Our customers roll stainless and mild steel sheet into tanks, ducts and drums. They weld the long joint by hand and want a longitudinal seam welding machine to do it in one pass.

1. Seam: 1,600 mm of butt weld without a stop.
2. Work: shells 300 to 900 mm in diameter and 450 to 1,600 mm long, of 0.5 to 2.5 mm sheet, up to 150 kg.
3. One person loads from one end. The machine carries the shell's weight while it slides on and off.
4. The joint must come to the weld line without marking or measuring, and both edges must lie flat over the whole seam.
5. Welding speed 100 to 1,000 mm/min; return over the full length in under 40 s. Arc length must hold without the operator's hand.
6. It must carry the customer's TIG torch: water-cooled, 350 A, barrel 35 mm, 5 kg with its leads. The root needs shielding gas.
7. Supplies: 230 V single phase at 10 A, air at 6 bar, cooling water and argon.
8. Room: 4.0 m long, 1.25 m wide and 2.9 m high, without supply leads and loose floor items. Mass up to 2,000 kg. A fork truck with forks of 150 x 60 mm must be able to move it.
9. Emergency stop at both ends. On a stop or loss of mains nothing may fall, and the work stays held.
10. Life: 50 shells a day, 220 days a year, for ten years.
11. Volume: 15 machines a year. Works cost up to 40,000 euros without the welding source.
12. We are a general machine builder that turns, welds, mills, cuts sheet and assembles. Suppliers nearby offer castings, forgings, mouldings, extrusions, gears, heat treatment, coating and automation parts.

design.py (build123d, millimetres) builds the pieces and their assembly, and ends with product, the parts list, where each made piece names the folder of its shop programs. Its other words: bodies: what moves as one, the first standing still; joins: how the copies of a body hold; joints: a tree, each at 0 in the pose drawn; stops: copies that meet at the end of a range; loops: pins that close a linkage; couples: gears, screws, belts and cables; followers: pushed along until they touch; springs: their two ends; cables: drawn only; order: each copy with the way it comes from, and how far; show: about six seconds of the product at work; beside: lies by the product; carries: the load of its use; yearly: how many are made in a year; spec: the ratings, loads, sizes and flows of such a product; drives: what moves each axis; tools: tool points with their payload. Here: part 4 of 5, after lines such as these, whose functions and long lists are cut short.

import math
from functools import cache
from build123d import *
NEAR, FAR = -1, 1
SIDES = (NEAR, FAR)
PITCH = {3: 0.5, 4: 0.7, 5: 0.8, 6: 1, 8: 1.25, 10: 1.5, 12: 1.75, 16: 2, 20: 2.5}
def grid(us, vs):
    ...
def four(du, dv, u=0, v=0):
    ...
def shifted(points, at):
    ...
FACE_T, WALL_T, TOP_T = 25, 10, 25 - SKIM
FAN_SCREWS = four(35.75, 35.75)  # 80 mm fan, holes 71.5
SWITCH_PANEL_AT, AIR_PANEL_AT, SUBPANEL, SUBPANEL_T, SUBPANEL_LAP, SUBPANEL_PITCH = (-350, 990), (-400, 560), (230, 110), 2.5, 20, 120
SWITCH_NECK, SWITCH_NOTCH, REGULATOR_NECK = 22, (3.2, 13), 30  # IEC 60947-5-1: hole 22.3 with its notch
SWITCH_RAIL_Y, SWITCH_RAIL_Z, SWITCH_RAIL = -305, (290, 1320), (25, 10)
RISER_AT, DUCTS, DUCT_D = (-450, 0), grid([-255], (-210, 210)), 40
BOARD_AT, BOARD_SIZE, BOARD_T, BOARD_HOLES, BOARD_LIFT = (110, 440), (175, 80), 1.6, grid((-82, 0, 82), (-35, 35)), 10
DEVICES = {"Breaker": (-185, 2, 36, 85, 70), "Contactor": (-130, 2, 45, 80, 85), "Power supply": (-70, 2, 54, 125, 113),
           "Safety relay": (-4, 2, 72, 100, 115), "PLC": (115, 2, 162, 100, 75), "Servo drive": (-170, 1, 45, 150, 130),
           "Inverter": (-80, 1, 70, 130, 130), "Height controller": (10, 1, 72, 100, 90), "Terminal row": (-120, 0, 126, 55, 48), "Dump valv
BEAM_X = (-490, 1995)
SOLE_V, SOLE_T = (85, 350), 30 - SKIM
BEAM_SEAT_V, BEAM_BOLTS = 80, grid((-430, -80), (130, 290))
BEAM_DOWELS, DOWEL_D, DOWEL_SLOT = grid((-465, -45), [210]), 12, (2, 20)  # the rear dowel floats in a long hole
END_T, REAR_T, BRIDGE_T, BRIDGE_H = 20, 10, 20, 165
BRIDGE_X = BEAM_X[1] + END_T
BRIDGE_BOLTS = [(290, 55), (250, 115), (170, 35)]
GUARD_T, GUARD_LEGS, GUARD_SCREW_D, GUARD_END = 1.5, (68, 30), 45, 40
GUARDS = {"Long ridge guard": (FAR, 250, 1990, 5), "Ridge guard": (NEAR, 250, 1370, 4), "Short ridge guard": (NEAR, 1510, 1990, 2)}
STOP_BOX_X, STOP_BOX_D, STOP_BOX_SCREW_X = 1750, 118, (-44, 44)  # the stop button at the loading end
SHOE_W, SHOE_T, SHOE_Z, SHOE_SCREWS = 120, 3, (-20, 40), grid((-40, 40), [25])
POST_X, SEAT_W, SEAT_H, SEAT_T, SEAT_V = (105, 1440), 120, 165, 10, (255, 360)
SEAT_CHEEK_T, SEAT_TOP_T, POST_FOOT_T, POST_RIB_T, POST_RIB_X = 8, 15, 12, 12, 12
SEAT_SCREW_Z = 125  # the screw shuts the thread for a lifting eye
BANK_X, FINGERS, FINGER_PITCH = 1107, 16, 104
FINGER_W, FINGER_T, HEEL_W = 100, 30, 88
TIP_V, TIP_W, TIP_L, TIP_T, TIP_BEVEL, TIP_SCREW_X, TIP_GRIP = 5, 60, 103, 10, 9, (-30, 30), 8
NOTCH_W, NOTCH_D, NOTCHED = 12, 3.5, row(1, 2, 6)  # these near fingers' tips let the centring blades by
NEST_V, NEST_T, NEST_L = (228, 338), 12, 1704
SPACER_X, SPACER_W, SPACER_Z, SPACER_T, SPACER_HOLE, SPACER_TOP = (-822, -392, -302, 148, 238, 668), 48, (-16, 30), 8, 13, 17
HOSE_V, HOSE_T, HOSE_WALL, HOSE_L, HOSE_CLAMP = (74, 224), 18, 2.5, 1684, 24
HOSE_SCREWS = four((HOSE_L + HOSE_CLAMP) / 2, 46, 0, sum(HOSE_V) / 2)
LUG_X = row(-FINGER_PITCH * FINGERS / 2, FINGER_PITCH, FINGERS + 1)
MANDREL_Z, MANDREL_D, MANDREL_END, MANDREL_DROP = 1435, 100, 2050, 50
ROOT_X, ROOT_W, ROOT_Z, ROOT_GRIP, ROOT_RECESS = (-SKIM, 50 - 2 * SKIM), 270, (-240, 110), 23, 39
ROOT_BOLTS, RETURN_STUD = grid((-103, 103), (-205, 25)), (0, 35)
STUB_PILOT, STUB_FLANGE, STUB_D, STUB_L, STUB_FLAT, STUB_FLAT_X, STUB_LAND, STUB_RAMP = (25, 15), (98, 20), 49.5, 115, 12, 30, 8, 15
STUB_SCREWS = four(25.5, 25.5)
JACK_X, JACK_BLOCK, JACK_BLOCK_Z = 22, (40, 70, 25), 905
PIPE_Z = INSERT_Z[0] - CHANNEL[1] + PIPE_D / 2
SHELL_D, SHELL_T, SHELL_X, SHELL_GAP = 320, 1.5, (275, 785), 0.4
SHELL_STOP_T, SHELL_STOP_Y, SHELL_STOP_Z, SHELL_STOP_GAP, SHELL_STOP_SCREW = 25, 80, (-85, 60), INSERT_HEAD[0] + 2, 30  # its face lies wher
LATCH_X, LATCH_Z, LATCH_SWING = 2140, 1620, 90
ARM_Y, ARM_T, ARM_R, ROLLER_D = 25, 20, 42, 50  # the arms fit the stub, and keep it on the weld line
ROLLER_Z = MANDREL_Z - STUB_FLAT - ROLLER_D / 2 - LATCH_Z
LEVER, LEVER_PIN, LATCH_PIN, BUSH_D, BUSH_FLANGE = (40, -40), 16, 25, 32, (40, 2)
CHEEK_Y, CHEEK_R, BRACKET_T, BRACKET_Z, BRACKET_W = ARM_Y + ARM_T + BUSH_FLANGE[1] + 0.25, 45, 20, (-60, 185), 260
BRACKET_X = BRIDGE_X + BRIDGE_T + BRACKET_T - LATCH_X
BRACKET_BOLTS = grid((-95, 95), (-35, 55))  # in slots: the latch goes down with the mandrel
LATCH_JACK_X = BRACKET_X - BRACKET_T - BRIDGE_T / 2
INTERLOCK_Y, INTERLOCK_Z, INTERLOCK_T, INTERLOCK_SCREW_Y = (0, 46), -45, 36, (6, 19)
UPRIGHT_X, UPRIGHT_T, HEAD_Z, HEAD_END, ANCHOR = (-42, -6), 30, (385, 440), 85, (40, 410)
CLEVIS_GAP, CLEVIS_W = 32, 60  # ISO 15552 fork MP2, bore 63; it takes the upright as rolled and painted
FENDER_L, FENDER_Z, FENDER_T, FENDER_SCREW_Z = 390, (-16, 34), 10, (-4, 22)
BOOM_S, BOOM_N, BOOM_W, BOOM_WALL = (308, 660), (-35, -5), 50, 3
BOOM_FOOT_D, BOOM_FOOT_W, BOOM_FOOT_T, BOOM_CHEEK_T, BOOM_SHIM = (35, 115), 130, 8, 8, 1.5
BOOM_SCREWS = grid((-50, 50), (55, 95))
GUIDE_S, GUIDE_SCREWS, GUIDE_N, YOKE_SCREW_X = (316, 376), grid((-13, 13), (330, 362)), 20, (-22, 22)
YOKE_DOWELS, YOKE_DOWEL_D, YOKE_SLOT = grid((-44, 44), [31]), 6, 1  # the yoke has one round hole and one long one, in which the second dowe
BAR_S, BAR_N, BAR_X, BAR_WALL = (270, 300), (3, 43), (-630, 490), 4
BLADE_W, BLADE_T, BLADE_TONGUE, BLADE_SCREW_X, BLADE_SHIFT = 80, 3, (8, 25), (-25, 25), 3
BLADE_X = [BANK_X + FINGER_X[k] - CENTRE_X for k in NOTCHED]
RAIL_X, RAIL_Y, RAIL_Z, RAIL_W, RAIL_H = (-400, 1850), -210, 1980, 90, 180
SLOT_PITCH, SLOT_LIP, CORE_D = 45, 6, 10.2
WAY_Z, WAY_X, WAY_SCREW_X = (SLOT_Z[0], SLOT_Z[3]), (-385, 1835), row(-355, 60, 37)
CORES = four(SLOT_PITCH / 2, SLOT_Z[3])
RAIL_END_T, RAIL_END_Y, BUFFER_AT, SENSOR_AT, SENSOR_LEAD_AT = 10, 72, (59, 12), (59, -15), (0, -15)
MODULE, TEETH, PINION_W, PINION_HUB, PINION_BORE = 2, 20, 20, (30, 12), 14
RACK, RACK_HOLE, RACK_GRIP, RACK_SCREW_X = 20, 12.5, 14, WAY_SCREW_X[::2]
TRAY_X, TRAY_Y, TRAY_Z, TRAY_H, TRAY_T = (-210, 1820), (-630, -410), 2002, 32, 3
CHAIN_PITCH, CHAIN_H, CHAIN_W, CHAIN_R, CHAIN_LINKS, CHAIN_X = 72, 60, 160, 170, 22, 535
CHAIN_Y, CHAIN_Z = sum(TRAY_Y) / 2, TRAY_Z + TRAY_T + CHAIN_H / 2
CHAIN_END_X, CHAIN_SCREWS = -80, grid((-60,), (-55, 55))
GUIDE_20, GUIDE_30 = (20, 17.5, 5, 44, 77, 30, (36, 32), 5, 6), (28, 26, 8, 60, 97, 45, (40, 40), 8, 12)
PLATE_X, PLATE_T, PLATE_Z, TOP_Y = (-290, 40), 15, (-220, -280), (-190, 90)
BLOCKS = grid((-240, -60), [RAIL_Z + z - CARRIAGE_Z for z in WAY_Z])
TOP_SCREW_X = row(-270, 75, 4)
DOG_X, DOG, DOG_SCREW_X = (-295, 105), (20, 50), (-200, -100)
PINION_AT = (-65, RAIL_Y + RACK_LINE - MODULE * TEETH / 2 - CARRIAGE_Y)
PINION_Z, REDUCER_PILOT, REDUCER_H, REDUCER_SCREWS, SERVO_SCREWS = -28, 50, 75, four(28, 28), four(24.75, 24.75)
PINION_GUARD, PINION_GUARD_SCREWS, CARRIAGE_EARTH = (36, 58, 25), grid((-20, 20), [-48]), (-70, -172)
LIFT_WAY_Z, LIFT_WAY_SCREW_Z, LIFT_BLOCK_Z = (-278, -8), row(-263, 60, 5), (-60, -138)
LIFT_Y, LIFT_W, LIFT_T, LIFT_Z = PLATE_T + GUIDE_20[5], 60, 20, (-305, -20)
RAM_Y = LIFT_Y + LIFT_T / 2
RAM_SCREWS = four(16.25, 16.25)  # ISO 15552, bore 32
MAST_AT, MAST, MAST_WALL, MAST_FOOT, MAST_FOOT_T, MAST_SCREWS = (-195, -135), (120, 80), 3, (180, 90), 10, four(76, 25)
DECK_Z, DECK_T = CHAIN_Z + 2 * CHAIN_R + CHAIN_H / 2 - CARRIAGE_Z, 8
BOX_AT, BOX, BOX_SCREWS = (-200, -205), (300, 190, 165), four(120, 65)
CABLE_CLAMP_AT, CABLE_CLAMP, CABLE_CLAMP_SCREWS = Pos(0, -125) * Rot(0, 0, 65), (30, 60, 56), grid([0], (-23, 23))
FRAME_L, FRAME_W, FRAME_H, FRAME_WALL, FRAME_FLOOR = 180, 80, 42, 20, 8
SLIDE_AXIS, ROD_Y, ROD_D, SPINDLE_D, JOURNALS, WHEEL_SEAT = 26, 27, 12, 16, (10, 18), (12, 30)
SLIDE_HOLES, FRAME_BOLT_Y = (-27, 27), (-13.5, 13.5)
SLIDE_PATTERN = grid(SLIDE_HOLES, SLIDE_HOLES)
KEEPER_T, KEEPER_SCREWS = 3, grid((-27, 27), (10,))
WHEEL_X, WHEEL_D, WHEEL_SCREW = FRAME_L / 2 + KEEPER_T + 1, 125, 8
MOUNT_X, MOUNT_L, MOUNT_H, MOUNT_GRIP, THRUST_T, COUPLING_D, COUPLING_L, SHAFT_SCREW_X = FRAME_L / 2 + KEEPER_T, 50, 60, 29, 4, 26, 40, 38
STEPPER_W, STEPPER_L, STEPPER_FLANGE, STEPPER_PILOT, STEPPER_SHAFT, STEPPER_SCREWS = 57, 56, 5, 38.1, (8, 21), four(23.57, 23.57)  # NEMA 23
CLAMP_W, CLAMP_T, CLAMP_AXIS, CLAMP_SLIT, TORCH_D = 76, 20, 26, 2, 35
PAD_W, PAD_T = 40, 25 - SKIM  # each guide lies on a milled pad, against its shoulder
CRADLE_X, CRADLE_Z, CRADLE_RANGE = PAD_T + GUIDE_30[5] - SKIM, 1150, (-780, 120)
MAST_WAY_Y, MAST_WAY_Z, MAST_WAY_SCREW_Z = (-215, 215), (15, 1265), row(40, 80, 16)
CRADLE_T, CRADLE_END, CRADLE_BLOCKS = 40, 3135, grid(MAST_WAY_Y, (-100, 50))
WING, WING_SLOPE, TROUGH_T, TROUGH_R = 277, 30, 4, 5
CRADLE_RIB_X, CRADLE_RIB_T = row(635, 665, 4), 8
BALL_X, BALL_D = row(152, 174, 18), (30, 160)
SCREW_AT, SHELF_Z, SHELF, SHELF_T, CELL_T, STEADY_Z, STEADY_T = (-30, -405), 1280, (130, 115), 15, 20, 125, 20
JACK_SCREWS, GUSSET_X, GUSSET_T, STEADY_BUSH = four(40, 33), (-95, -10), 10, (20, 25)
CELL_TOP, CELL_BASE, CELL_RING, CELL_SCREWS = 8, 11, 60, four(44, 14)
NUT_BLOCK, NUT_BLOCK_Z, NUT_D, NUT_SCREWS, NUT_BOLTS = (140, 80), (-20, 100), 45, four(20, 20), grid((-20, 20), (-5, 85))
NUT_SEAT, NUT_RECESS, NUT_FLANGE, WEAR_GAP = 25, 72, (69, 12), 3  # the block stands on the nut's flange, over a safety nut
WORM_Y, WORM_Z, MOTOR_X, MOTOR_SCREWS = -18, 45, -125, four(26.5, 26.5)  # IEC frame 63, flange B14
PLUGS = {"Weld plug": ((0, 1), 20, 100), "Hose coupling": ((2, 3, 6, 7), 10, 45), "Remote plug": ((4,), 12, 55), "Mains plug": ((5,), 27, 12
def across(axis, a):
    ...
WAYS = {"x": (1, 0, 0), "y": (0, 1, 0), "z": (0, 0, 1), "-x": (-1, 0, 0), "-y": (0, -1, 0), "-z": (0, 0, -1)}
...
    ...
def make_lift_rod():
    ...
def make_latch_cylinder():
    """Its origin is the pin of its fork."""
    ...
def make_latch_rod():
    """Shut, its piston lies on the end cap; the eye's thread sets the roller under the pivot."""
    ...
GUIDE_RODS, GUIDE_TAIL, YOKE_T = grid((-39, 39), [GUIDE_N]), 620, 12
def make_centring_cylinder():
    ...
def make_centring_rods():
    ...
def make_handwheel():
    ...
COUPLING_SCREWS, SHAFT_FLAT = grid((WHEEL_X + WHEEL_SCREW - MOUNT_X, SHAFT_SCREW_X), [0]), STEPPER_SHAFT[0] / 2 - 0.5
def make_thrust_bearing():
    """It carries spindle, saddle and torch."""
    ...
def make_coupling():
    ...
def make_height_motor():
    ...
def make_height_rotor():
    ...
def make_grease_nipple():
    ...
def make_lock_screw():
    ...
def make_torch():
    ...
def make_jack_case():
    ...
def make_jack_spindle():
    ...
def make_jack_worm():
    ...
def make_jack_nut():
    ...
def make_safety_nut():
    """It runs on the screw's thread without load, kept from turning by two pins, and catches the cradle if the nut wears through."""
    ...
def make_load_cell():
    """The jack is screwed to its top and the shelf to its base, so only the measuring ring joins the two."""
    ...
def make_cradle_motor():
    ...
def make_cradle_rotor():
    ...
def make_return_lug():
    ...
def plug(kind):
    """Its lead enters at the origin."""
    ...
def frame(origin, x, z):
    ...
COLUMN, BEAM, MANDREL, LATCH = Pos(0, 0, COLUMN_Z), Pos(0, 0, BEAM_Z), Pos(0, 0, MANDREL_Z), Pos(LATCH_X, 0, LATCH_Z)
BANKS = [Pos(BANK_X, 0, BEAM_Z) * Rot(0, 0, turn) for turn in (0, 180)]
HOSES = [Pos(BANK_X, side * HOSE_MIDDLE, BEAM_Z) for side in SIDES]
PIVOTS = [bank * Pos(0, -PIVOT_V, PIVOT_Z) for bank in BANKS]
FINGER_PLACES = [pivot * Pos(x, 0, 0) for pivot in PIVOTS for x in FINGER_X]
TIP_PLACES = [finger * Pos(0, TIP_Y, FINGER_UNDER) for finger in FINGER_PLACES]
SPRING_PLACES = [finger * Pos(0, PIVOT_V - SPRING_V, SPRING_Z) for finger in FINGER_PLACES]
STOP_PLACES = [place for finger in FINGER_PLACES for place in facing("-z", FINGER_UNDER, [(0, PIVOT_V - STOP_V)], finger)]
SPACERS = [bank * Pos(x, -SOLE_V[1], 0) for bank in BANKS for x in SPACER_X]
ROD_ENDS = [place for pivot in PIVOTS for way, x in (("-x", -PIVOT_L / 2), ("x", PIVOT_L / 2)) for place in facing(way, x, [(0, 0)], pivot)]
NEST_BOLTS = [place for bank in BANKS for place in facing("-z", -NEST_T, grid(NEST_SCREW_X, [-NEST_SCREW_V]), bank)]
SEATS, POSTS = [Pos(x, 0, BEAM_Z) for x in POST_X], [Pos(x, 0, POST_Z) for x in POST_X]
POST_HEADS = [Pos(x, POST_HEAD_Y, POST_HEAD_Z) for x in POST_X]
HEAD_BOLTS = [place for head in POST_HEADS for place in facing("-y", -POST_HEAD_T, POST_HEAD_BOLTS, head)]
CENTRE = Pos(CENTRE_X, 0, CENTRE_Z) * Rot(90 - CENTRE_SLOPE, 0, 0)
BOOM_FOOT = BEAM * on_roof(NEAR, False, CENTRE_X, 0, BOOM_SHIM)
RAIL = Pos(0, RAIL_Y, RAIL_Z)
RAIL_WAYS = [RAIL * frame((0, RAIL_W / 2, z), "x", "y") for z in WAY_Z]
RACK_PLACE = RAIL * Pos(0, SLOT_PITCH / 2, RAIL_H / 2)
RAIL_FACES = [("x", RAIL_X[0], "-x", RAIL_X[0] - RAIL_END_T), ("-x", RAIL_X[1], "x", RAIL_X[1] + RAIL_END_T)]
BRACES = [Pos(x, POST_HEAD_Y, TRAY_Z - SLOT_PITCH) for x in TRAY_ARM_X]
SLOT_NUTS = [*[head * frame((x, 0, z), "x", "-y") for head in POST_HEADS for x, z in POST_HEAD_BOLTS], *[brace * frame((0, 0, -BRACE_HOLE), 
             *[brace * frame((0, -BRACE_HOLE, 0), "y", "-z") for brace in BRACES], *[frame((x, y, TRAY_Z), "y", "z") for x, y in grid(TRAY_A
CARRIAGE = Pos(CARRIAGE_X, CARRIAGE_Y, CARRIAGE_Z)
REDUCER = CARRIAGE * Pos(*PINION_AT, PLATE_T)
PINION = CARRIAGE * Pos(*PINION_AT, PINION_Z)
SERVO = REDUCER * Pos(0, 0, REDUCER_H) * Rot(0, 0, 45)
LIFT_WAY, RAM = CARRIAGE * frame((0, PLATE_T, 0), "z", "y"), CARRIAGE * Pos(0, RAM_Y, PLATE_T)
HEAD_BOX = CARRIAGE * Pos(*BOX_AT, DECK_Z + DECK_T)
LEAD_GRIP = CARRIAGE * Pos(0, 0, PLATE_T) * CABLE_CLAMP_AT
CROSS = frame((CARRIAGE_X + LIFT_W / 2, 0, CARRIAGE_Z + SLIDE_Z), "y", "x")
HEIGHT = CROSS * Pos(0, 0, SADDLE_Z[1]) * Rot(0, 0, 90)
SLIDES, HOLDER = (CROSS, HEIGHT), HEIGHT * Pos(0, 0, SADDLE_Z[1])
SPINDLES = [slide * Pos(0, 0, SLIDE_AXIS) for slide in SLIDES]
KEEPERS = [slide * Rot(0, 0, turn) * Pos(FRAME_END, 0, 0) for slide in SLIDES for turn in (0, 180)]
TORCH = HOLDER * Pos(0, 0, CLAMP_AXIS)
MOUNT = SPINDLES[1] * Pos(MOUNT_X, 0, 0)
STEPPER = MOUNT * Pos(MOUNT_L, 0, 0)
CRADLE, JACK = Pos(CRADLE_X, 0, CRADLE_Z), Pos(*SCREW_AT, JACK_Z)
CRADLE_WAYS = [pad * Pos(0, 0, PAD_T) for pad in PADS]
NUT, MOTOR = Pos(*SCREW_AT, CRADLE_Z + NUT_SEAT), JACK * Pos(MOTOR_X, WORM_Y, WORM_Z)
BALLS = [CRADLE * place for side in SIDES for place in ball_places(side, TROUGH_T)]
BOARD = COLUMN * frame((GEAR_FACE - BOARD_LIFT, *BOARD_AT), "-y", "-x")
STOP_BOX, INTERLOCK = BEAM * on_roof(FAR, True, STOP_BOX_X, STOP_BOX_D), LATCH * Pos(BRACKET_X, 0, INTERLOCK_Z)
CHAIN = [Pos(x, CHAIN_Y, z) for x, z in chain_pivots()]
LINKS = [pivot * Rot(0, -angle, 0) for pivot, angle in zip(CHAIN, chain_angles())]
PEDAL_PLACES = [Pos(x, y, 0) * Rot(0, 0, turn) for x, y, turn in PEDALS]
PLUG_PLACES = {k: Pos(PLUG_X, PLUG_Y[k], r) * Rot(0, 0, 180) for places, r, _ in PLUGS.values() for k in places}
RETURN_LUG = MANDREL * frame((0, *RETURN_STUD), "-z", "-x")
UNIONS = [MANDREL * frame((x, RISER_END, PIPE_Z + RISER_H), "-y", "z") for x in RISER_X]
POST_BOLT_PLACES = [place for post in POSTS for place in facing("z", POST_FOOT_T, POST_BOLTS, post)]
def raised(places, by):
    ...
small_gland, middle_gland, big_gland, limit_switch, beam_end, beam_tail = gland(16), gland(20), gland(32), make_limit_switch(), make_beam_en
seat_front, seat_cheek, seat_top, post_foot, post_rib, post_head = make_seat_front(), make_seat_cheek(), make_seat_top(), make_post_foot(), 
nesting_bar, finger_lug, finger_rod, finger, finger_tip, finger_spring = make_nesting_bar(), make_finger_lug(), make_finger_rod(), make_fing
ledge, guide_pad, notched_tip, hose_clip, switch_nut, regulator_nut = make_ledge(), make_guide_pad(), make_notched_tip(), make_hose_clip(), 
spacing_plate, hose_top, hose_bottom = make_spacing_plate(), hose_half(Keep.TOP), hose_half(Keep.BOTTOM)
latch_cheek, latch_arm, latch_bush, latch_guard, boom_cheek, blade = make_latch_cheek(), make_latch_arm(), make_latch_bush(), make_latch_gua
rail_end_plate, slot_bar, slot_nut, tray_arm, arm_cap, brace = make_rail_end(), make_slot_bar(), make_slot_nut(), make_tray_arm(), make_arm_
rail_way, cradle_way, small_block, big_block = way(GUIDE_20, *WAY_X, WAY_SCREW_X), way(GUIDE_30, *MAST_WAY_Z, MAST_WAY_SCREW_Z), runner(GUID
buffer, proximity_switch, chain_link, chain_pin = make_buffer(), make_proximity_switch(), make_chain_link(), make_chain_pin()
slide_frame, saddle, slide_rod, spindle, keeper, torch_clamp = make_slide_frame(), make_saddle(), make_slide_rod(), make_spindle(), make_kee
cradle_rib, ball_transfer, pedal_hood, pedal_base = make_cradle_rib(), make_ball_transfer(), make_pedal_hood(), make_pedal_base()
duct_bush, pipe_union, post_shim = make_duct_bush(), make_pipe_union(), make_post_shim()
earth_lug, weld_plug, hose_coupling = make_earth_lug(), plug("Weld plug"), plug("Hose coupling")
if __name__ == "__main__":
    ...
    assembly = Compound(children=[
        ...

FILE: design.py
        BOARD * make_valve_board(),  # Valve board-1
        *fit("Board screw", facing("z", BOARD_T, BOARD_HOLES, BOARD)),  # Board screw
        BEAM * make_near_sole(),  # Near sole-1
        BEAM * make_far_sole(),  # Far sole-1
        BEAM * make_near_roof(),  # Near roof-1
        BEAM * make_far_roof(),  # Far roof-1
        *[BEAM * Pos(BEAM_X[1] + END_T / 2, 0, 0) * Rot(0, 0, turn) * beam_end for turn in (180, 0)],  # Beam end
        *[BEAM * Pos(BEAM_X[0] - REAR_T / 2, 0, 0) * Rot(0, 0, turn) * beam_tail for turn in (180, 0)],  # Beam tail
        *fit("Beam bolt", facing("-z", -TOP_T, [(x, side * v) for side in SIDES for x, v in BEAM_BOLTS], BEAM)),  # Beam bolt
        *fit("Beam dowel", facing("z", -TOP_T, [(x, side * v) for side in SIDES for x, v in BEAM_DOWELS], BEAM)),  # Beam dowel
        BEAM * Pos(BRIDGE_X, 0, 0) * make_bridge(),  # Bridge-1
        *fit("Bridge bolt", facing("x", BRIDGE_X + BRIDGE_T, [(side * v, z) for side in SIDES for v, z in BRIDGE_BOLTS], BEAM)),  # Bridge bolt
        BEAM * Pos(BRIDGE_X, 0, 0) * make_entry_shoe(),  # Entry shoe-1
        *fit("Shoe screw", facing("-x", BRIDGE_X - SHOE_T, SHOE_SCREWS, BEAM)),  # Shoe screw
        STOP_BOX * make_stop_box(),  # Stop box-1
        *fit("Stop box screw", facing("z", 4, grid(STOP_BOX_SCREW_X, [0]), STOP_BOX)),  # Stop box screw
        BEAM * make_long_ridge_guard(),  # Long ridge guard-1
        BEAM * make_ridge_guard(),  # Ridge guard-1
        BEAM * make_short_ridge_guard(),  # Short ridge guard-1
        *fit("Guard screw", [BEAM * on_roof(GUARDS[name][0], True, x, GUARD_SCREW_D, GUARD_T) for name in GUARDS for x in guard_screws(name)]),  # Guard screw
        *[seat * Pos(0, -SOLE_V[1], 0) * seat_front for seat in SEATS],  # Seat front
        *[seat * Pos(side * (SEAT_W - SEAT_CHEEK_T) / 2, 0, 0) * seat_cheek for seat in SEATS for side in SIDES],  # Seat cheek
        *[seat * Pos(0, 0, SEAT_H) * seat_top for seat in SEATS],  # Seat top
        *fit("Seat screw", facing("-y", -SOLE_V[1] - SEAT_T, grid(POST_X, [SEAT_SCREW_Z]), BEAM)),  # Seat screw
        *[place * hose_top for place in HOSES],  # Clamping hose
        *[place * hose_bottom for place in HOSES],  # Clamping hose underside
        *fit("Hose screw", [place for bank in BANKS for place in facing("-z", -HOSE_T, [(x, -v) for x, v in HOSE_SCREWS], bank)]),  # Hose screw
        *[bank * nesting_bar for bank in BANKS],  # Nesting bar
        *[pivot * Pos(x, 0, 0) * finger_lug for pivot in PIVOTS for x in LUG_X],  # Finger lug
        *[pivot * finger_rod for pivot in PIVOTS],  # Finger rod
        *fit("Rod washer", ROD_ENDS),  # Rod washer
        *fit("Rod screw", raised(ROD_ENDS, 1.6)),  # Rod screw
        *[place * finger for place in FINGER_PLACES],  # Finger
        *[place * finger_tip for k, place in enumerate(TIP_PLACES) if k not in NOTCHED],  # Finger tip
        *[TIP_PLACES[k] * notched_tip for k in NOTCHED],  # Notched tip
        *fit("Tip screw", [place for tip in TIP_PLACES for place in facing("z", TIP_GRIP, grid(TIP_SCREW_X, [0]), tip)]),  # Tip screw
        *[place * finger_spring for place in SPRING_PLACES],  # Finger spring
        *fit("Spring plug", [place * Rot(180, 0, 0) for place in raised(SPRING_PLACES, -20)]),  # Spring plug
        *fit("Stop screw", raised(STOP_PLACES, 40 - FINGER_T - HOSE_T + NEST_T)),  # Stop screw
        *fit("Stop nut", STOP_PLACES),  # Stop nut
        *fit("Nest washer", NEST_BOLTS),  # Nest washer
        *fit("Nest bolt", raised(NEST_BOLTS, 2.5)),  # Nest bolt
        *[place * spacing_plate for place in SPACERS],  # Spacing plate
        *fit("Spacing plate screw", [place for plate in SPACERS for place in facing("-y", -SPACER_T, grid((-SPACER_HOLE, SPACER_HOLE), [SPACER_TOP]), plate)]),  # Spacing plate screw
        *fit("Pull screw", [facing("-y", -SPACER_T, [(-SPACER_HOLE, -NEST_T / 2)], plate)[0] for plate in SPACERS]),  # Pull screw
        *fit("Push screw", [facing("-y", SOLE_V[1] - NEST_V[1] - 25, [(SPACER_HOLE, -NEST_T / 2)], plate)[0] for plate in SPACERS]),  # Push screw
        MANDREL * make_mandrel(),  # Mandrel-1
        MANDREL * make_root_plate(),  # Root plate-1
        MANDREL * make_root_hub(),  # Root hub-1
        MANDREL * make_backing_insert(),  # Backing insert-1
        MANDREL * Pos(0, 0, PIPE_Z) * make_cooling_pipe(),  # Cooling pipe-1
        MANDREL * Pos(0, 0, PIPE_Z) * make_gas_pipe(),  # Gas pipe-1
        *[place * pipe_union for place in UNIONS],  # Pipe union
        MANDREL * Pos(MANDREL_END, 0, 0) * make_stub(),  # Stub-1
        *fit("Stub screw", facing("x", MANDREL_END + STUB_FLANGE[1], STUB_SCREWS, MANDREL)),  # Stub screw
        *fit("Root washer", facing("x", ROOT_GRIP, ROOT_BOLTS, MANDREL)),  # Root washer
        *fit("Root bolt", facing("x", ROOT_GRIP + 3, ROOT_BOLTS, MANDREL)),  # Root bolt
        *fit("Jack screw", facing("-z", ROOT_Z[0] - 120, [(JACK_X, 0)], MANDREL)),  # Jack screw
        RETURN_LUG * make_return_lug(),  # Return lug-1
        *fit("Return bolt", raised([RETURN_LUG], 4)),  # Return bolt
        MANDREL * Pos(SHELL_X[0], 0, 0) * make_shell_stop(),  # Shell stop-1
        *fit("Shell stop screw", facing("-z", -MANDREL_D / 2 - SHELL_STOP_SCREW, [(SHELL_X[0] - SHELL_STOP_T / 2, 0)], MANDREL)),  # Shell stop screw
        Pos(SHELL_X[0], 0, SHELL_Z) * make_shell(),  # Shell-1
        LATCH * Pos(BRACKET_X, 0, 0) * make_latch_back(),  # Latch back-1
        *[LATCH * Pos(0, y, 0) * latch_cheek for y in (-CHEEK_Y - BRACKET_T, CHEEK_Y)],  # Latch cheek
        LATCH * Pos(0, 0, BRACKET_Z[1]) * make_latch_deck(),  # Latch deck-1
        LATCH * make_latch_upright(),  # Latch upright-1
        *fit("Latch washer", facing("x", BRACKET_X, BRACKET_BOLTS, LATCH)),  # Latch washer
        *fit("Latch bolt", facing("x", BRACKET_X + 3, BRACKET_BOLTS, LATCH)),  # Latch bolt
        *fit("Latch jack screw", facing("z", BRIDGE_H + 100, [(LATCH_X + LATCH_JACK_X, 0)], BEAM)),  # Latch jack screw
        INTERLOCK * make_interlock_valve(),  # Interlock valve-1
        *fit("Interlock screw", facing("x", INTERLOCK_T, grid(INTERLOCK_SCREW_Y, [0]), INTERLOCK)),  # Interlock screw
        *[LATCH * Pos(0, y, 0) * latch_arm for y in (-ARM_Y - ARM_T, ARM_Y)],  # Latch arm
        LATCH * make_latch_tie(),  # Latch tie-1
        *[facing(way, side * (ARM_Y + ARM_T), [(0, 0)], LATCH)[0] * latch_bush for way, side in (("-y", NEAR), ("y", FAR))],  # Latch bush
        LATCH * frame((0, 0, 0), "x", "-y") * make_pivot_pin(),  # Pivot pin-1
        *fit("Pivot washer", facing("y", PIN_END, [(0, 0)], LATCH)),  # Pivot washer
        *fit("Pivot screw", facing("y", PIN_END + 2.5, [(0, 0)], LATCH)),  # Pivot screw
        LATCH * frame((0, 0, ROLLER_Z), "x", "y") * make_roller_pin(),  # Roller pin-1
        LATCH * frame((0, 0, ROLLER_Z), "x", "y") * make_roller(),  # Roller-1
        *fit("Lever pin", facing("y", -ARM_Y - ARM_T, [LEVER], LATCH)),  # Lever pin
        *fit("Anchor pin", facing("y", -CLEVIS_W / 2, [ANCHOR], LATCH)),  # Anchor pin
        LATCH * Pos(ANCHOR[0], 0, ANCHOR[1]) * make_latch_cylinder(),  # Latch cylinder-1
        LATCH * Pos(ANCHOR[0], 0, ANCHOR[1]) * make_latch_rod(),  # Latch rod-1
        *[LATCH * Pos(BRACKET_X - BRACKET_T, side * (BRACKET_W + FENDER_T) / 2, 0) * latch_guard for side in SIDES],  # Latch guard
        *fit("Latch guard screw", [place for way, side in (("-y", NEAR), ("y", FAR)) for place in facing(way, side * (BRACKET_W / 2 + FENDER_T), grid([BRACKET_X - BRACKET_T / 2], FENDER_SCREW_Z), LATCH)]),  # Latch guard screw
        BOOM_FOOT * Pos(0, 0, -BOOM_SHIM) * make_boom_shim(),  # Boom shim-1
        BOOM_FOOT * make_boom_foot(),  # Boom foot-1
        *[CENTRE * Pos(side * (BOOM_W + BOOM_CHEEK_T) / 2, 0, 0) * boom_cheek for side in SIDES],  # Boom cheek
        CENTRE * make_boom(),  # Boom-1
        CENTRE * Pos(0, sum(BOOM_N) / 2, BOOM_S[1]) * make_boom_cap(),  # Boom cap-1
        *fit("Boom screw", facing("z", BOOM_FOOT_T, BOOM_SCREWS, BOOM_FOOT)),  # Boom screw
        CENTRE * make_centring_cylinder(),  # Centring cylinder-1
        CENTRE * make_centring_rods(),  # Centring rods-1
        *fit("Guide unit screw", facing("-y", BOOM_N[1] - BOOM_WALL, GUIDE_SCREWS, CENTRE)),  # Guide unit screw
        CENTRE * Pos(0, 0, BAR_MIDDLE) * make_centring_bar(),  # Centring bar-1
        *fit("Yoke screw", facing("-z", BAR_S[1] - BAR_WALL, grid(YOKE_SCREW_X, [GUIDE_N]), CENTRE)),  # Yoke screw
        *fit("Yoke dowel", facing("z", BAR_S[1] - BAR_WALL, YOKE_DOWELS, CENTRE)),  # Yoke dowel
        *[CENTRE * frame((x, 0, BAR_MIDDLE), "-x", "y") * blade for x in BLADE_X],  # Blade
        *fit("Blade screw", facing("-y", 0, [(x + dx, BAR_MIDDLE) for x in BLADE_X for dx in BLADE_SCREW_X], CENTRE)),  # Blade screw
        *[post * post_shim for post in POSTS],  # Post shim
        *[post * post_foot for post in POSTS],  # Post foot
        *[post * Pos(x, 0, 0) * post_rib for post in POSTS for x in (-POST_RIB_X - POST_RIB_T, POST_RIB_X)],  # Post rib
        *[place * post_head for place in POST_HEADS],  # Post head
        *fit("Post washer", POST_BOLT_PLACES),  # Post washer
        *fit("Post bolt", raised(POST_BOLT_PLACES, 2)),  # Post bolt
        *fit("Post head bolt", HEAD_BOLTS),  # Post head bolt
        RAIL * make_rail(),  # Rail-1
        *[place * slot_nut for place in SLOT_NUTS],  # Slot nut
        *[place * slot_bar for place in (*RAIL_WAYS, RACK_PLACE)],  # Slot bar
        *[place * rail_way for place in RAIL_WAYS],  # Rail guide
        *fit("Way screw", [place for rail in RAIL_WAYS for place in facing("z", way_grip(GUIDE_20), grid(WAY_SCREW_X, [0]), rail)]),  # Way screw
        RACK_PLACE * make_rack(),  # Rack-1
        *fit("Rack screw", facing("z", RACK_GRIP, grid(RACK_SCREW_X, [0]), RACK_PLACE)),  # Rack screw
        *[RAIL * Pos(x, 0, 0) * rail_end_plate for x in (RAIL_X[0] - RAIL_END_T, RAIL_X[1])],  # Rail end
        *fit("Rail end screw", [place for _, _, way, x in RAIL_FACES for place in facing(way, x, CORES, RAIL)]),  # Rail end screw
        *[facing(way, x, [BUFFER_AT], RAIL)[0] * buffer for way, x, _, _ in RAIL_FACES],  # Buffer
        *[facing(way, x, [SENSOR_AT], RAIL)[0] * proximity_switch for way, x, _, _ in RAIL_FACES],  # Proximity switch
        *[place * brace for place in BRACES],  # Brace
        *fit("Brace screw", raised(SLOT_NUTS[8:12], BRACE_T)),  # Brace screw
        *[place * Pos(0, 0, SLOT_PITCH / 2) * tray_arm for place in BRACES],  # Tray arm
        *[place * Pos(0, -TRAY_ARM_L, SLOT_PITCH / 2) * arm_cap for place in BRACES],  # Arm cap
        Pos(0, CHAIN_Y, TRAY_Z) * make_tray(),  # Tray-1
        *fit("Tray washer", raised(SLOT_NUTS[12:], TRAY_T)),  # Tray washer
        *fit("Tray screw", raised(SLOT_NUTS[12:], TRAY_T + 1.6)),  # Tray screw
        CHAIN[0] * chain_end(False, -1),  # Chain anchor-1
        *[place * chain_link for place in LINKS],  # Chain link
        CHAIN[-1] * chain_end(True, 1),  # Chain driver-1
        *[facing(way, side * CHAIN_W / 2, [(0, 0)], pivot)[0] * chain_pin for pivot in CHAIN for way, side in (("-y", NEAR), ("y", FAR))],  # Chain pin
        *fit("Chain screw", facing("z", 5 - CHAIN_H / 2, CHAIN_SCREWS, CHAIN[0])),  # Chain screw
        *fit("Chain nut", facing("-z", -CHAIN_H / 2 - TRAY_T, CHAIN_SCREWS, CHAIN[0])),  # Chain nut
        *fit("Chain end screw", facing("-z", CHAIN_H / 2 - 5, CHAIN_SCREWS, CHAIN[-1])),  # Chain end screw
        *[CARRIAGE * frame((x, -GUIDE_20[5], z), "x", "y") * small_block for x, z in BLOCKS],  # Carriage block
        CARRIAGE * make_carriage_plate(),  # Carriage plate-1
        *fit("Block screw", facing("y", PLATE_T, BLOCK_SCREWS, CARRIAGE)),  # Block screw
        CARRIAGE * Pos(0, 0, DOG_Z) * make_stop_dog(),  # Stop dog-1
        *fit("Dog screw", facing("y", PLATE_T, grid(DOG_SCREW_X, [DOG_Z]), CARRIAGE)),  # Dog screw
        CARRIAGE * make_carriage_top(),  # Carriage top-1
        *fit("Top screw", facing("z", PLATE_T, grid(TOP_SCREW_X, [PLATE_T / 2]), CARRIAGE)),  # Top screw
        REDUCER * make_reducer(),  # Reducer-1
        REDUCER * make_reducer_input(),  # Reducer input-1
        REDUCER * make_reducer_output(),  # Reducer output-1
        *fit("Reducer screw", facing("z", 8, REDUCER_SCREWS, REDUCER)),  # Reducer screw
        PINION * make_pinion(),  # Pinion-1
        *fit("Pinion screw", facing("-x", -PINION_BORE / 2 - 7.98, [(0, PINION_SCREW_Z)], PINION)),  # Pinion screw
        CARRIAGE * Pos(*PINION_AT, 0) * make_pinion_guard(),  # Pinion guard-1
        *fit("Pinion guard screw", facing("z", 0, PINION_GUARD_SCREWS, REDUCER)),  # Pinion guard screw
        SERVO * make_servo(),  # Servo-1
        SERVO * make_servo_rotor(),  # Servo rotor-1
        *fit("Servo screw", facing("z", 8, SERVO_SCREWS, SERVO)),  # Servo screw
        CARRIAGE * Pos(*MAST_AT, PLATE_T) * make_mast_foot(),  # Mast foot-1
        CARRIAGE * Pos(*MAST_AT, MAST_Z) * make_mast(),  # Mast-1
        CARRIAGE * Pos(0, 0, DECK_Z) * make_deck(),  # Deck-1
        *fit("Mast screw", facing("z", MAST_Z, shifted(MAST_SCREWS, MAST_AT), CARRIAGE)),  # Mast screw
        HEAD_BOX * make_head_box(),  # Head box-1
        HEAD_BOX * Pos(0, 0, BOX[2]) * make_head_box_lid(),  # Head box lid-1
        *fit("Box screw", facing("-z", -DECK_T, BOX_SCREWS, HEAD_BOX)),  # Box screw
        RAM * make_lift_cylinder(),  # Lift cylinder-1
        RAM * make_lift_rod(),  # Lift rod-1
        *fit("Ram screw", facing("-z", -PLATE_T, RAM_SCREWS, RAM)),  # Ram screw
        *fit("Ram nut", [CARRIAGE * Pos(0, RAM_Y, LIFT_Z[1])]),  # Ram nut
        LIFT_WAY * way(GUIDE_20, *LIFT_WAY_Z, LIFT_WAY_SCREW_Z),  # Lift guide-1
        *fit("Lift way screw", facing("z", way_grip(GUIDE_20), grid(LIFT_WAY_SCREW_Z, [0]), LIFT_WAY)),  # Lift way screw
        *[LIFT_WAY * Pos(z, 0, 0) * small_block for z in LIFT_BLOCK_Z],  # Lift block
        CARRIAGE * Pos(0, LIFT_Y, 0) * make_lift_plate(),  # Lift plate-1
        *fit("Lift screw", facing("y", LIFT_Y + LIFT_T, LIFT_SCREWS, CARRIAGE)),  # Lift screw
        *[slide * slide_frame for slide in SLIDES],  # Slide frame
        *fit("Frame bolt", facing("z", FRAME_H, FRAME_BOLTS, CROSS)),  # Frame bolt
        *fit("Frame screw", facing("z", FRAME_FLOOR, SLIDE_PATTERN, HEIGHT)),  # Frame screw
        *[slide * saddle for slide in SLIDES],  # Saddle
        *[slide * Pos(0, y, z) * slide_rod for slide in SLIDES for y, z in RODS],  # Slide rod
        *[place * spindle for place in SPINDLES],  # Spindle
        *[place * keeper for place in KEEPERS],  # Keeper
        *fit("Keeper screw", [place for plate in (*KEEPERS[:2], KEEPERS[3]) for place in facing("x", KEEPER_T, KEEPER_SCREWS, plate)]),  # Keeper screw
        SPINDLES[0] * Pos(WHEEL_X, 0, 0) * make_handwheel(),  # Handwheel-1
        MOUNT * make_thrust_bearing(),  # Thrust bearing-1
        MOUNT * make_coupling(),  # Coupling-1
        *fit("Coupling screw", [MOUNT * Pos(SHAFT_SCREW_X, 0, SHAFT_FLAT + 8)]),  # Coupling screw
        MOUNT * make_motor_mount(),  # Motor mount-1
        *fit("Mount screw", facing("x", MOUNT_GRIP, MOUNT_SCREWS, MOUNT)),  # Mount screw
        STEPPER * make_height_motor(),  # Height motor-1
        STEPPER * make_height_rotor(),  # Height rotor-1
        *fit("Stepper screw", facing("x", STEPPER_FLANGE, STEPPER_SCREWS, STEPPER)),  # Stepper screw
        *fit("Wheel screw", [place * Pos(WHEEL_X + WHEEL_SCREW, 0, SPINDLE_FLAT + 8) for place in SPINDLES]),  # Wheel screw
        facing("y", ROD_Y + ROD_D / 2, [(0, SLIDE_AXIS)], CROSS)[0] * make_lock_screw(),  # Lock screw-1
        facing("y", FRAME_W / 2, [(0, SLIDE_AXIS)], HEIGHT)[0] * make_grease_nipple(),  # Grease nipple-1
        *[HOLDER * Pos(x, 0, 0) * torch_clamp for x in SLIDE_HOLES],  # Torch clamp

        *fit("Torch clamp screw", facing("z", 2 * CLAMP_AXIS, SLIDE_PATTERN, HOLDER)),  # Torch clamp screw
        TORCH * make_torch(),  # Torch-1
        LEAD_GRIP * make_cable_clamp(),  # Cable clamp-1
        *fit("Cable clamp screw", facing("z", CABLE_CLAMP[2], CABLE_CLAMP_SCREWS, LEAD_GRIP)),  # Cable clamp screw
        *[place * cradle_way for place in CRADLE_WAYS],  # Cradle guide
        *fit("Cradle way screw", [place for rail in CRADLE_WAYS for place in facing("z", way_grip(GUIDE_30), grid(MAST_WAY_SCREW_Z, [0]), rail)]),  # Cradle way screw
        *[frame((PAD_T, y, CRADLE_Z + z), "z", "x") * big_block for y, z in CRADLE_BLOCKS],  # Cradle block
        CRADLE * make_cradle_plate(),  # Cradle plate-1
        *fit("Cradle washer", facing("x", CRADLE_T, CRADLE_SCREWS, CRADLE)),  # Cradle washer
        *fit("Cradle screw", facing("x", CRADLE_T + 1.6, CRADLE_SCREWS, CRADLE)),  # Cradle screw
        CRADLE * Pos(0, SWITCH_RAIL_Y, 0) * make_limit_flag(),  # Limit flag-1
        CRADLE * make_spine(),  # Spine-1
        CRADLE * make_trough(),  # Trough-1
        *[CRADLE * Pos(x, 0, 0) * Rot(0, 0, turn) * cradle_rib for x in CRADLE_RIB_X for turn in (180, 0)],  # Cradle rib
        CRADLE * Pos(CRADLE_END, 0, 0) * make_cradle_end(),  # Cradle end-1
        *[place * ball_transfer for place in BALLS],  # Ball transfer
        *fit("Ball nut", [place * Rot(180, 0, 0) for place in raised(BALLS, -TROUGH_T)]),  # Ball nut
        Pos(*SCREW_AT, CRADLE_Z) * make_nut_block(),  # Nut block-1
        *fit("Nut block bolt", facing("x", CRADLE_T, NUT_BOLT_AT, CRADLE)),  # Nut block bolt
        JACK * make_jack_case(),  # Screw jack-1
        JACK * make_jack_spindle(),  # Screw jack spindle-1
        JACK * Pos(0, WORM_Y, WORM_Z) * make_jack_worm(),  # Screw jack worm-1
        NUT * make_jack_nut(),  # Screw jack nut-1
        NUT * make_safety_nut(),  # Safety nut-1
        *fit("Nut screw", facing("-z", -NUT_FLANGE[1], NUT_SCREWS, NUT)),  # Nut screw
        JACK * make_load_cell(),  # Load cell-1
        *fit("Gear screw", facing("-z", -CELL_TOP, JACK_SCREWS, JACK)),  # Gear screw
        *fit("Cell screw", facing("-z", -CELL_T - SHELF_T, CELL_SCREWS, JACK)),  # Cell screw
        MOTOR * make_cradle_motor(),  # Cradle motor-1
        MOTOR * make_cradle_rotor(),  # Cradle rotor-1
        *fit("Motor screw", facing("x", 10, MOTOR_SCREWS, MOTOR)),  # Motor screw
        *[place * pedal_hood for place in PEDAL_PLACES],  # Pedal hood
        *[place * pedal_base for place in PEDAL_PLACES],  # Pedal
        *[PLUG_PLACES[k] * weld_plug for k in PLUGS["Weld plug"][0]],  # Weld plug
        *[PLUG_PLACES[k] * hose_coupling for k in PLUGS["Hose coupling"][0]],  # Hose coupling
        *[PLUG_PLACES[k] * plug("Remote plug") for k in PLUGS["Remote plug"][0]],  # Remote plug
        *[PLUG_PLACES[k] * plug("Mains plug") for k in PLUGS["Mains plug"][0]],  # Mains plug
    ])


# ---- The product
BLACK, YELLOW, BRIGHT, ALU = "#24262b paint", "#f0bf1a paint", "zinc steel", "aluminium"
S235, S355, AL6061, AL6063, AL5052 = "mild steel S235", "structural steel S355", "aluminium 6061-T6", "aluminium 6063-T6", "aluminium 5052-H32"
MADE = {
    (S355, BLACK): ["Leg", "Fork sleeve", "Bar sleeve", "Cross tube", "Base plate", "Face plate", "Near wall", "Far wall", "Back wall", "Top plate", "Column rib", "Jack block", "Shelf", "Shelf gusset", "Steady",
                    "Near sole", "Far sole", "Beam end", "Beam tail", "Bridge", "Seat front", "Seat cheek", "Seat top", "Post foot", "Post rib", "Post head", "Cradle plate", "Spine", "Cradle rib", "Cradle end",
                    "Nesting bar", "Finger lug", "Root plate", "Root hub", "Limit flag", "Ledge", "Guide pad"],
    ("alloy steel 42CrMo4", BLACK): ["Mandrel"],
    (S235, BLACK): ["Nose cap", "Tail cap", "Foot tab", "Gear bar", "Hose hook", "Door", "Fan cover", "Near roof", "Far roof", "Trough", "Mast foot", "Mast", "Deck", "Switch panel", "Air panel"],
    (S355, YELLOW): ["Latch back", "Latch cheek", "Latch deck", "Latch upright", "Latch arm", "Latch tie", "Latch guard"],
    (S235, YELLOW): ["Long ridge guard", "Ridge guard", "Short ridge guard", "Boom foot", "Boom cheek", "Boom", "Boom cap", "Centring bar"],
    (S235, BRIGHT): ["Spacing plate"],
    (S235, "steel"): ["Slot bar"],
    (S235, "blackened steel"): ["Stop dog", "Shell stop"],
    ("galvanised steel DX51D", BRIGHT): ["Gear plate"],
    ("steel C45", "steel"): ["Finger rod", "Pinion"],
    ("free-cutting steel 11SMnPb30", "steel"): ["Spindle"],
    ("hardened shaft steel", "steel"): ["Slide rod"],
    ("alloy steel 42CrMo4", "blackened steel"): ["Stub", "Pivot pin", "Roller pin", "Roller"],
    ("spring steel", "steel"): ["Finger spring"],
    ("stainless steel 304", "stainless steel"): ["Blade", "Post shim", "Boom shim", "Entry shoe"],
    ("copper", "copper"): ["Finger tip", "Notched tip", "Backing insert", "Cooling pipe", "Gas pipe"],
    ("phosphor bronze", "bronze"): ["Steady bush", "Latch bush"],
    ("brass C360", "brass"): ["Saddle"],
    ("brass C260", "brass"): ["Keeper"],
    (AL6061, "#d2a53c aluminium"): ["Finger"],
    (AL6061, ALU): ["Switch rail", "Rail end", "Carriage plate", "Carriage top", "Lift plate", "Torch clamp"],
    (AL6061, "#2b303c aluminium"): ["Slide frame", "Motor mount", "Nut block"],
    (AL6063, ALU): ["Rail", "Tray arm"],
    (AL5052, ALU): ["Tray"],
    ("acetal (POM)", "black plastic"): ["Pinion guard"],
    ("FR4", "green plastic"): ["Valve board"]}


def tapped(d, axis, a0, a1, points=((0, 0),), male=False, pitch=None):
    ends = [[list(across(axis, a).from_local_coords(p)) for a in (a0, a1)] for p in points]
    return [{"male": male, "d": d, "pitch": pitch or PITCH[d], "from": a, "to": b} for a, b in ends]


def bought(name, finish, material, grams, threads=()):
    return {"bought": name, "finish": finish, "material": material, "grams": grams, **({"threads": list(threads)} if threads else {})}


def block_threads(guide):
    (along, wide), d, depth = guide[6:]
    return tapped(d, "z", guide[5], guide[5] - depth, four(along / 2, wide / 2))


GREY, DARK = "#c9ccce plastic", "#1b1c20 plastic"
SWITCH_THREAD, REGULATOR_THREAD = tapped(SWITCH_NECK, "z", -SUBPANEL_T, -NECK_L, male=True, pitch=1.5), tapped(REGULATOR_NECK, "z", 0, NECK_L, male=True, pitch=1.5)
HOSE, CHAIN_NAME = "air actuator: lay-flat hose DN100 16 bar with end clamps", "energy chain 50 x 140, pitch 72, R170"
REDUCER_NAME, SERVO_NAME = "planetary reducer size 60, 50:1, 40 Nm, 100 Nm at an emergency stop", "AC servo motor 230 V 200 W 3000 rpm 0.64 Nm with encoder"
JACK_NAME, MOTOR_NAME = "screw jack 10 kN: worm gearbox 15:1, lead screw Tr30x6, bronze nut with safety nut", "three-phase motor IEC 63 B14, 230 V 250 W 1400 rpm"
LIFT_NAME, LATCH_NAME, CENTRE_NAME = "air cylinder ISO 15552 32 x 100 with pilot check valve and reed switches", "air cylinder ISO 15552 63 x 80 with fork, rod eye, pilot check valve and reed switch", "guided air cylinder 25 x 200 with pilot check valve and reed switches"
STEPPER_NAME = "stepper motor NEMA 23, 24 V 2 A, 1.2 Nm"
PEDAL_NAME, BOX_NAME = "hooded foot switch 24 V 2 A", "steel terminal box 300 x 190 x 165 with grommets, terminals and 5/3 valve with exhaust centre, two coils 24 V 2 W"
BOUGHT = {
    "Levelling foot": bought("levelling foot M16, base 60", BRIGHT, "steel", 220, tapped(16, "z", 70, 8, male=True)),
    "Fan": bought("fan 80 x 25, 24 V 2 W", DARK, "plastic", 85, tapped(4, "x", 0, -25, FAN_SCREWS)),
    "Limit switch": bought("inductive limit switch 24 V PNP, range 5 mm", DARK, "plastic", 45),
    "Large gland": bought("cable gland M32 with an insert to suit its lead", "chrome", "brass", 95, tapped(32, "z", 0, -WALL_T, male=True, pitch=1.5)),
    "Gland": bought("cable gland M20", DARK, "plastic", 12, tapped(20, "z", 0, -WALL_T, male=True, pitch=1.5)),
    "Small gland": bought("cable gland M16", DARK, "plastic", 8, tapped(16, "z", 0, -WALL_T, male=True, pitch=1.5)),
    "Silencer": bought("bulkhead exhaust silencer M20 for tube 8", DARK, "plastic", 20, tapped(20, "z", 0, -WALL_T, male=True, pitch=1.5)),
    "Hose clip": bought("twin hose clip 2 x 8", DARK, "plastic", 10),
    "Duct bush": bought("threaded cable bushing M40", DARK, "plastic", 10, tapped(DUCT_D, "z", 0, -TOP_T, male=True, pitch=1.5)),
    "Pipe union": bought("compression union 14 AF, copper pipe 6 to tube, water and gas, 10 bar", "chrome", "brass", 38),
    "Touch panel": bought("touch panel 7 inch 24 V 8 W", DARK, "plastic", 700),
    "Stop button": bought("emergency stop button 22, two channels, 24 V", "red plastic", "plastic", 60, SWITCH_THREAD),
    "Stop box": bought("emergency stop button in a box with lugs and a grommet behind, two channels, 24 V", "red plastic", "plastic", 190),
    "Main switch": bought("main switch 230 V 16 A, two poles, for a 22 hole", "red plastic", "plastic", 110, SWITCH_THREAD),
    "Switch nut": bought("panel nut M22 x 1.5", DARK, "plastic", 3, tapped(SWITCH_NECK, "z", 0, 6, pitch=1.5)),
    "Regulator": bought("filter regulator 10 bar with gauge, for panel mounting", GREY, "aluminium", 350, REGULATOR_THREAD),
    "Clamp regulator": bought("relieving pressure regulator 0.2 to 3 bar with gauge and locking knob, for panel mounting", GREY, "aluminium", 220, REGULATOR_THREAD),
    "Regulator nut": bought("panel nut M30 x 1.5", ALU, "aluminium", 7, tapped(REGULATOR_NECK, "z", 0, 6, pitch=1.5)),
    "DIN rail": bought("DIN rail 35 x 7.5", BRIGHT, "steel", 160),
    "Breaker": bought("circuit breaker 230 V C10, two poles", GREY, "plastic", 230),
    "Contactor": bought("contactor 230 V 12 A, coil 24 V 4 W", GREY, "plastic", 380),
    "Power supply": bought("power supply 230 V to 24 V 5 A", ALU, "aluminium", 600),
    "Safety relay": bought("safety relay 24 V 3 W, two channels, five contacts 6 A", "yellow plastic", "plastic", 320),
    "PLC": bought("PLC 24 V 10 W, 24 inputs, 2 analogue inputs, 16 outputs", "#4a5058 plastic", "plastic", 550),
    "Servo drive": bought("servo drive 230 V 400 W", DARK, "plastic", 900),
    "Inverter": bought("inverter 230 V 750 W", DARK, "plastic", 1000),
    "Height controller": bought("arc voltage height controller 24 V 30 W with isolated arc input, touch start and stepper output 2 A", GREY, "plastic", 380),
    "Dump valve": bought("soft-start and dump valve 3/2, exhausts when off, 24 V 2 W", ALU, "aluminium", 450),
    "Terminal row": bought("terminal blocks 4 mm2 with earth terminals", GREY, "plastic", 200),
    "Earth lug": bought("ring terminal 2.5 mm2 M6", "copper", "copper", 2),
    "Valve island": bought("valve island in two pressure zones, coils 24 V 2 W: two 5/3 valves with closed centre and outside pilot air, two with exhaust centre, gas valve, pressure switch", ALU, "aluminium", 1100),
    "Interlock valve": bought("3/2 air valve with plunger, normally closed, tube 4", ALU, "aluminium", 90),
    "Clamping hose": bought(HOSE, "#e3b81e rubber", "rubber", 1500),
    "Clamping hose underside": bought(HOSE, "#e3b81e rubber", "rubber", 750),
    "Shell": {**bought("the work: rolled sheet 1.5, 320 across, 510 long", "stainless steel", "stainless steel", 6050), "prop": True},
    "Return lug": bought("angled cable lug 70 mm2 M10", "copper", "copper", 45),
    "Latch cylinder": bought(LATCH_NAME, ALU, "aluminium", 1900),
    "Latch rod": bought(LATCH_NAME, "chrome", "steel", 850),
    "Centring cylinder": bought(CENTRE_NAME, ALU, "aluminium", 800, tapped(6, "y", BOOM_N[1], BOOM_N[1] + 13, GUIDE_SCREWS)),
    "Centring rods": bought(CENTRE_NAME, "chrome", "steel", 1250, tapped(6, "z", BAR_S[1], BAR_S[1] + YOKE_T, grid(YOKE_SCREW_X, [GUIDE_N]))),
    "Slot nut": bought("T-slot nut, slot 10, M8", BRIGHT, "steel", 16, tapped(8, "z", -2, -12)),
    "Rail guide": bought("linear guide rail size 20 x 2220", "steel", "steel", 4900),
    "Lift guide": bought("linear guide rail size 20 x 270", "steel", "steel", 600),
    "Cradle guide": bought("linear guide rail size 30 x 1250", "steel", "steel", 5540),
    "Carriage block": bought("linear guide block size 20", "steel", "steel", 300, block_threads(GUIDE_20)),
    "Lift block": bought("linear guide block size 20", "steel", "steel", 300, block_threads(GUIDE_20)),
    "Cradle block": bought("linear guide block size 30, static rating at least 50 kN", "steel", "steel", 880, block_threads(GUIDE_30)),
    "Rack": bought("steel rack module 2, 20 x 20 x 2220", "blackened steel", "steel", 6100),
    "Buffer": bought("polyurethane buffer 20 x 20, 90 Shore A, stud M6", "black rubber", "rubber", 14, tapped(6, "z", 0, -9, male=True)),
    "Proximity switch": bought("inductive switch M12 24 V PNP, range 10 mm, with lock nut", "chrome", "brass", 25, tapped(12, "z", 15, -RAIL_END_T, male=True, pitch=1)),
    "Brace": bought("profile bracket 45 x 70", ALU, "aluminium", 130),
    "Arm cap": bought("profile end cap 45 x 45 with ribbed peg", DARK, "plastic", 8),
    "Chain anchor": bought(CHAIN_NAME, DARK, "plastic", 130),
    "Chain link": bought(CHAIN_NAME, DARK, "plastic", 130),
    "Chain driver": bought(CHAIN_NAME, DARK, "plastic", 130),
    "Chain pin": bought(CHAIN_NAME, "#f3e23a plastic", "plastic", 3),
    "Reducer": bought(REDUCER_NAME, DARK, "aluminium", 700, tapped(5, "z", REDUCER_H, REDUCER_H - 12, SERVO_BOLTS)),
    "Reducer input": bought(REDUCER_NAME, "steel", "steel", 120),
    "Reducer output": bought(REDUCER_NAME, "steel", "steel", 320),
    "Servo": bought(SERVO_NAME, DARK, "aluminium", 650),
    "Servo rotor": bought(SERVO_NAME, "steel", "steel", 250),
    "Head box": bought(BOX_NAME, "#30343c paint", "steel", 3300, tapped(6, "z", 0, 12, BOX_SCREWS)),
    "Head box lid": bought(BOX_NAME, "#30343c paint", "steel", 800),
    "Lift cylinder": bought(LIFT_NAME, ALU, "aluminium", 620, tapped(6, "z", 0, 14, RAM_SCREWS)),
    "Lift rod": bought(LIFT_NAME, "chrome", "steel", 210, tapped(10, "z", LIFT_Z[1] - PLATE_T - 15, LIFT_Z[1] - PLATE_T + 7, male=True, pitch=1.25)),
    "Handwheel": bought("spoked handwheel 125 with handle, bore 12", DARK, "plastic", 190, tapped(5, "z", 13, 6, [(WHEEL_SCREW, 0)])),
    "Height motor": bought(STEPPER_NAME, DARK, "steel", 520),
    "Height rotor": bought(STEPPER_NAME, "steel", "steel", 200),
    "Coupling": bought("jaw coupling 26 x 40, bores 12 and 8", ALU, "aluminium", 45, [thread for at in COUPLING_SCREWS for thread in tapped(5, "z", COUPLING_D / 2, 6, [at])]),
    "Thrust bearing": bought("needle thrust bearing AXK 1226 with two washers", "steel", "steel", 9),
    "Grease nipple": bought("grease nipple M6", BRIGHT, "steel", 3, tapped(6, "z", 0, -5, male=True)),
    "Lock screw": bought("knurled thumb screw M6 with brass tip", BRIGHT, "steel", 22, tapped(6, "z", 0, 12, male=True)),
    "Torch": bought("TIG machine torch 350 A, water-cooled, barrel 35", "#d8d4cc plastic", "brass", 900),
    "Cable clamp": bought("split cable clamp for leads 26 and 6", DARK, "plastic", 70),
    "Ball transfer": bought("ball transfer unit 19, stud M12", "chrome", "steel", 85, tapped(12, "z", 0, -16, male=True)),
    "Screw jack": bought(JACK_NAME, "#b9bbb4 paint", "aluminium", 3200, tapped(8, "z", 0, 18, JACK_SCREWS)),
    "Screw jack spindle": bought(JACK_NAME, "steel", "steel", 6050),
    "Screw jack worm": bought(JACK_NAME, "steel", "steel", 350),
    "Screw jack nut": bought(JACK_NAME, "bronze", "bronze", 650),
    "Safety nut": bought(JACK_NAME, "bronze", "bronze", 175),
    "Load cell": bought("ring load cell 10 kN between two flanges, with amplifier 24 V", "stainless steel", "stainless steel", 1300, tapped(8, "z", -CELL_T, CELL_BASE - CELL_T, CELL_SCREWS)),
    "Cradle motor": bought(MOTOR_NAME, "#2c3038 paint", "aluminium", 3300, tapped(5, "x", 0, -14, MOTOR_SCREWS)),
    "Cradle rotor": bought(MOTOR_NAME, "steel", "steel", 1400),
    "Pedal hood": bought(PEDAL_NAME, YELLOW, "aluminium", 900),
    "Pedal": bought(PEDAL_NAME, DARK, "aluminium", 700),
    "Weld plug": bought("welding cable plug 70 mm2 400 A", "black rubber", "brass", 210),
    "Hose coupling": bought("quick coupling for hose, 10 bar", "brass", "brass", 45),
    "Remote plug": bought("round plug for the welding source's remote socket, 24 V", DARK, "plastic", 30),
    "Mains plug": bought("mains plug CEE 230 V 16 A with earth", "#2458a8 plastic", "plastic", 130)}


def one(*names):
    return [f"{name}-1" for name in names]


def many(name, count, first=1):
    return [f"{name}-{k}" for k in range(first, first + count)]


def nth(name, count, k):
    """The k-th set of count copies."""
    return many(name, count, 1 + k * count)


def put(copies, way=None, travel=60, **more):
    copies = [copies] if isinstance(copies, str) else copies
    return {"put": copies, **({"from": list(WAYS.get(way, way)), "travel": travel} if way else {}), **more}


def group(name, steps, way=None, travel=60, **more):
    return [{"group": name, "steps": steps}, put("@" + name, way, travel, **more)]


def joined(how, a, others):
    return [[a, b, how] for b in others]


def point(place, *at):
    return [round(v, 3) for v in (place * Pos(*(at or (0, 0, 0)))).position]


def heading(place, *way):
    return tuple(b - a for a, b in zip(point(place), point(place, *(1000 * v for v in way))))


def unit(place, *way):
    return tuple(round(v / 1000, 5) for v in heading(place, *way))


PREFIX, OUT, IN = ("Near", "Far"), ("-y", "y"), ("y", "-y")
BANK_NAMES, LINK_NAMES = ("near bank", "far bank"), [f"chain {k + 1}" for k in range(CHAIN_LINKS)]
SLIDE_S, SLIDE_N = unit(CENTRE, 0, 0, 1), unit(CENTRE, 0, 1, 0)
BACK_S, BACK_N = unit(CENTRE, 0, 0, -1), unit(CENTRE, 0, -1, 0)
ROOF_OUT = [unit(on_roof(side, True, 0, 0), 0, 0, 1) for side in SIDES]
ROOF_IN = unit(BOOM_FOOT, 0, 0, 1)
BALLS_A_SIDE, LUGS = len(BALL_X) * len(BALL_D), FINGERS + 1
TIP_COPIES = [f"Notched tip-{NOTCHED.index(k) + 1}" if k in NOTCHED else f"Finger tip-{k + 1 - sum(n < k for n in NOTCHED)}" for k in range(2 * FINGERS)]
BLADES = len(BLADE_X)


def bank_copies(k):
    return [*nth("Finger", FINGERS, k), *TIP_COPIES[FINGERS * k:FINGERS * (k + 1)], *nth("Tip screw", 2 * FINGERS, k),
            *nth("Spring plug", FINGERS, k), *nth("Stop screw", FINGERS, k), *nth("Stop nut", FINGERS, k), f"Clamping hose underside-{k + 1}"]


def slide_fixed(k):
    return [f"Slide frame-{k + 1}", *nth("Slide rod", 2, k), *nth("Keeper", 2, k), *many("Keeper screw", (4, 2)[k], 1 + 4 * k)]


BODIES = {
    "frame": [],
    **{name: bank_copies(k) for k, name in enumerate(BANK_NAMES)},
    "mandrel": one("Mandrel", "Root plate", "Root hub", "Backing insert", "Cooling pipe", "Gas pipe", "Stub", "Return lug", "Return bolt", "Shell stop", "Shell stop screw", "Shell") + many("Stub screw", 4) + many("Pipe union", 3),
    "jack screw": one("Jack screw"),
    "latch bracket": [*one("Latch back", "Latch deck", "Latch upright", "Pivot pin", "Pivot washer", "Pivot screw", "Anchor pin", "Interlock valve"),
                      *many("Latch cheek", 2), *many("Latch guard", 2), *many("Latch guard screw", 4), *many("Interlock screw", 2)],
    "latch jack screw": one("Latch jack screw"),
    "latch": [*many("Latch arm", 2), *many("Latch bush", 2), *one("Latch tie", "Roller pin", "Roller", "Lever pin")],
    "latch cylinder": one("Latch cylinder"),
    "latch rod": one("Latch rod"),
    "centring bar": [*one("Centring rods", "Centring bar"), *many("Yoke screw", 2), *many("Yoke dowel", 2), *many("Blade", BLADES), *many("Blade screw", 2 * BLADES)],
    "carriage": [*one("Carriage plate", "Carriage top", "Stop dog", "Reducer", "Servo", "Mast foot", "Mast", "Deck", "Head box", "Head box lid", "Lift cylinder", "Lift guide", "Chain driver", "Pinion guard"),
                 *many("Pinion guard screw", 2), "Earth lug-2", "Earth washer-2", "Earth screw-2", "Cable clamp-1", *many("Cable clamp screw", 2),
                 *many("Carriage block", 4), *many("Block screw", 16), *many("Dog screw", 2), *many("Top screw", 4), *many("Reducer screw", 4), *many("Servo screw", 4), *many("Mast screw", 4),
                 *many("Box screw", 4), *many("Ram screw", 4), *many("Lift way screw", 5), *many("Chain end screw", 2), *nth("Chain pin", 2, CHAIN_LINKS)],
    "pinion": one("Pinion", "Pinion screw", "Reducer output"),
    "servo rotor": one("Servo rotor", "Reducer input"),
    "lift": [*one("Lift plate", "Lift rod", "Ram nut"), *many("Lift block", 2), *many("Lift screw", 8), *many("Frame bolt", 2), *slide_fixed(0)],
    "cross wheel": one("Spindle", "Handwheel", "Wheel screw"),
    "cross saddle": [*one("Saddle", "Lock screw", "Thrust bearing", "Motor mount", "Height motor"), *many("Frame screw", 4), *many("Mount screw", 2), *many("Stepper screw", 4), *slide_fixed(1)],
    "height screw": ["Spindle-2", "Wheel screw-2", *one("Coupling", "Coupling screw", "Height rotor")],
    "torch": ["Saddle-2", "Grease nipple-1", *many("Torch clamp", 2), *many("Torch clamp screw", 4), "Torch-1"],
    "cradle": [*one("Cradle plate", "Spine", "Trough", "Cradle end", "Limit flag", "Nut block", "Screw jack nut", "Safety nut"), *many("Cradle rib", 8), *many("Cradle block", 4), *many("Cradle washer", 16), *many("Cradle screw", 16),
               *many("Ball transfer", 2 * BALLS_A_SIDE), *many("Ball nut", 2 * BALLS_A_SIDE), *many("Nut block bolt", 4), *many("Nut screw", 4)],
    "cradle screw": one("Screw jack spindle"),
    "cradle rotor": one("Screw jack worm", "Cradle rotor"),
    **{name: [f"Chain link-{k + 1}", *nth("Chain pin", 2, k)] for k, name in enumerate(LINK_NAMES)}}

# Welds are MAG fillets. The root hub has a fillet with ground toes in front and a bevel weld, flush with its face, behind; both have a throat of 10
# The pipes are bedded in soft solder, which also shuts the gas chamber behind
JOINS = [
    *[join for k in (1, 2) for join in joined("weld", f"Leg-{k}", [*nth("Fork sleeve", 2, k - 1), f"Bar sleeve-{k}", f"Nose cap-{k}", f"Tail cap-{k}", *nth("Foot tab", 2, k - 1), *many("Cross tube", 2), f"Ledge-{k}"])],
    *[join for a in ("Base plate-1", "Top plate-1") for join in joined("weld", a, one("Face plate", "Near wall", "Far wall", "Back wall"))],
    *[join for a in ("Near wall-1", "Far wall-1") for join in joined("weld", a, [*one("Face plate", "Back wall"), *many("Column rib", 2), *many("Gear bar", 2)])],
    *joined("weld", "Face plate-1", [*many("Column rib", 2), *many("Guide pad", 2), "Jack block-1"]), *joined("weld", "Near wall-1", one("Shelf", "Steady", "Shelf gusset")),
    *joined("weld", "Shelf-1", many("Shelf gusset", 2)), *joined("weld", "Back wall-1", many("Hose hook", 2)), ["Steady bush-1", "Steady-1", "press"],
    *joined("press", "Top plate-1", many("Beam dowel", 4)),
    *joined("press", "Gear plate-1", many("Board standoff", len(BOARD_HOLES))), *[[f"{name}-1", f"DIN rail-{DEVICES[name][1] + 1}", "snap"] for name in DEVICES],
    *[[f"{side} {a}-1", f"{b}-{k + 1}", "weld"] for k, side in enumerate(PREFIX) for a in ("sole", "roof") for b in ("Beam end", "Beam tail")],
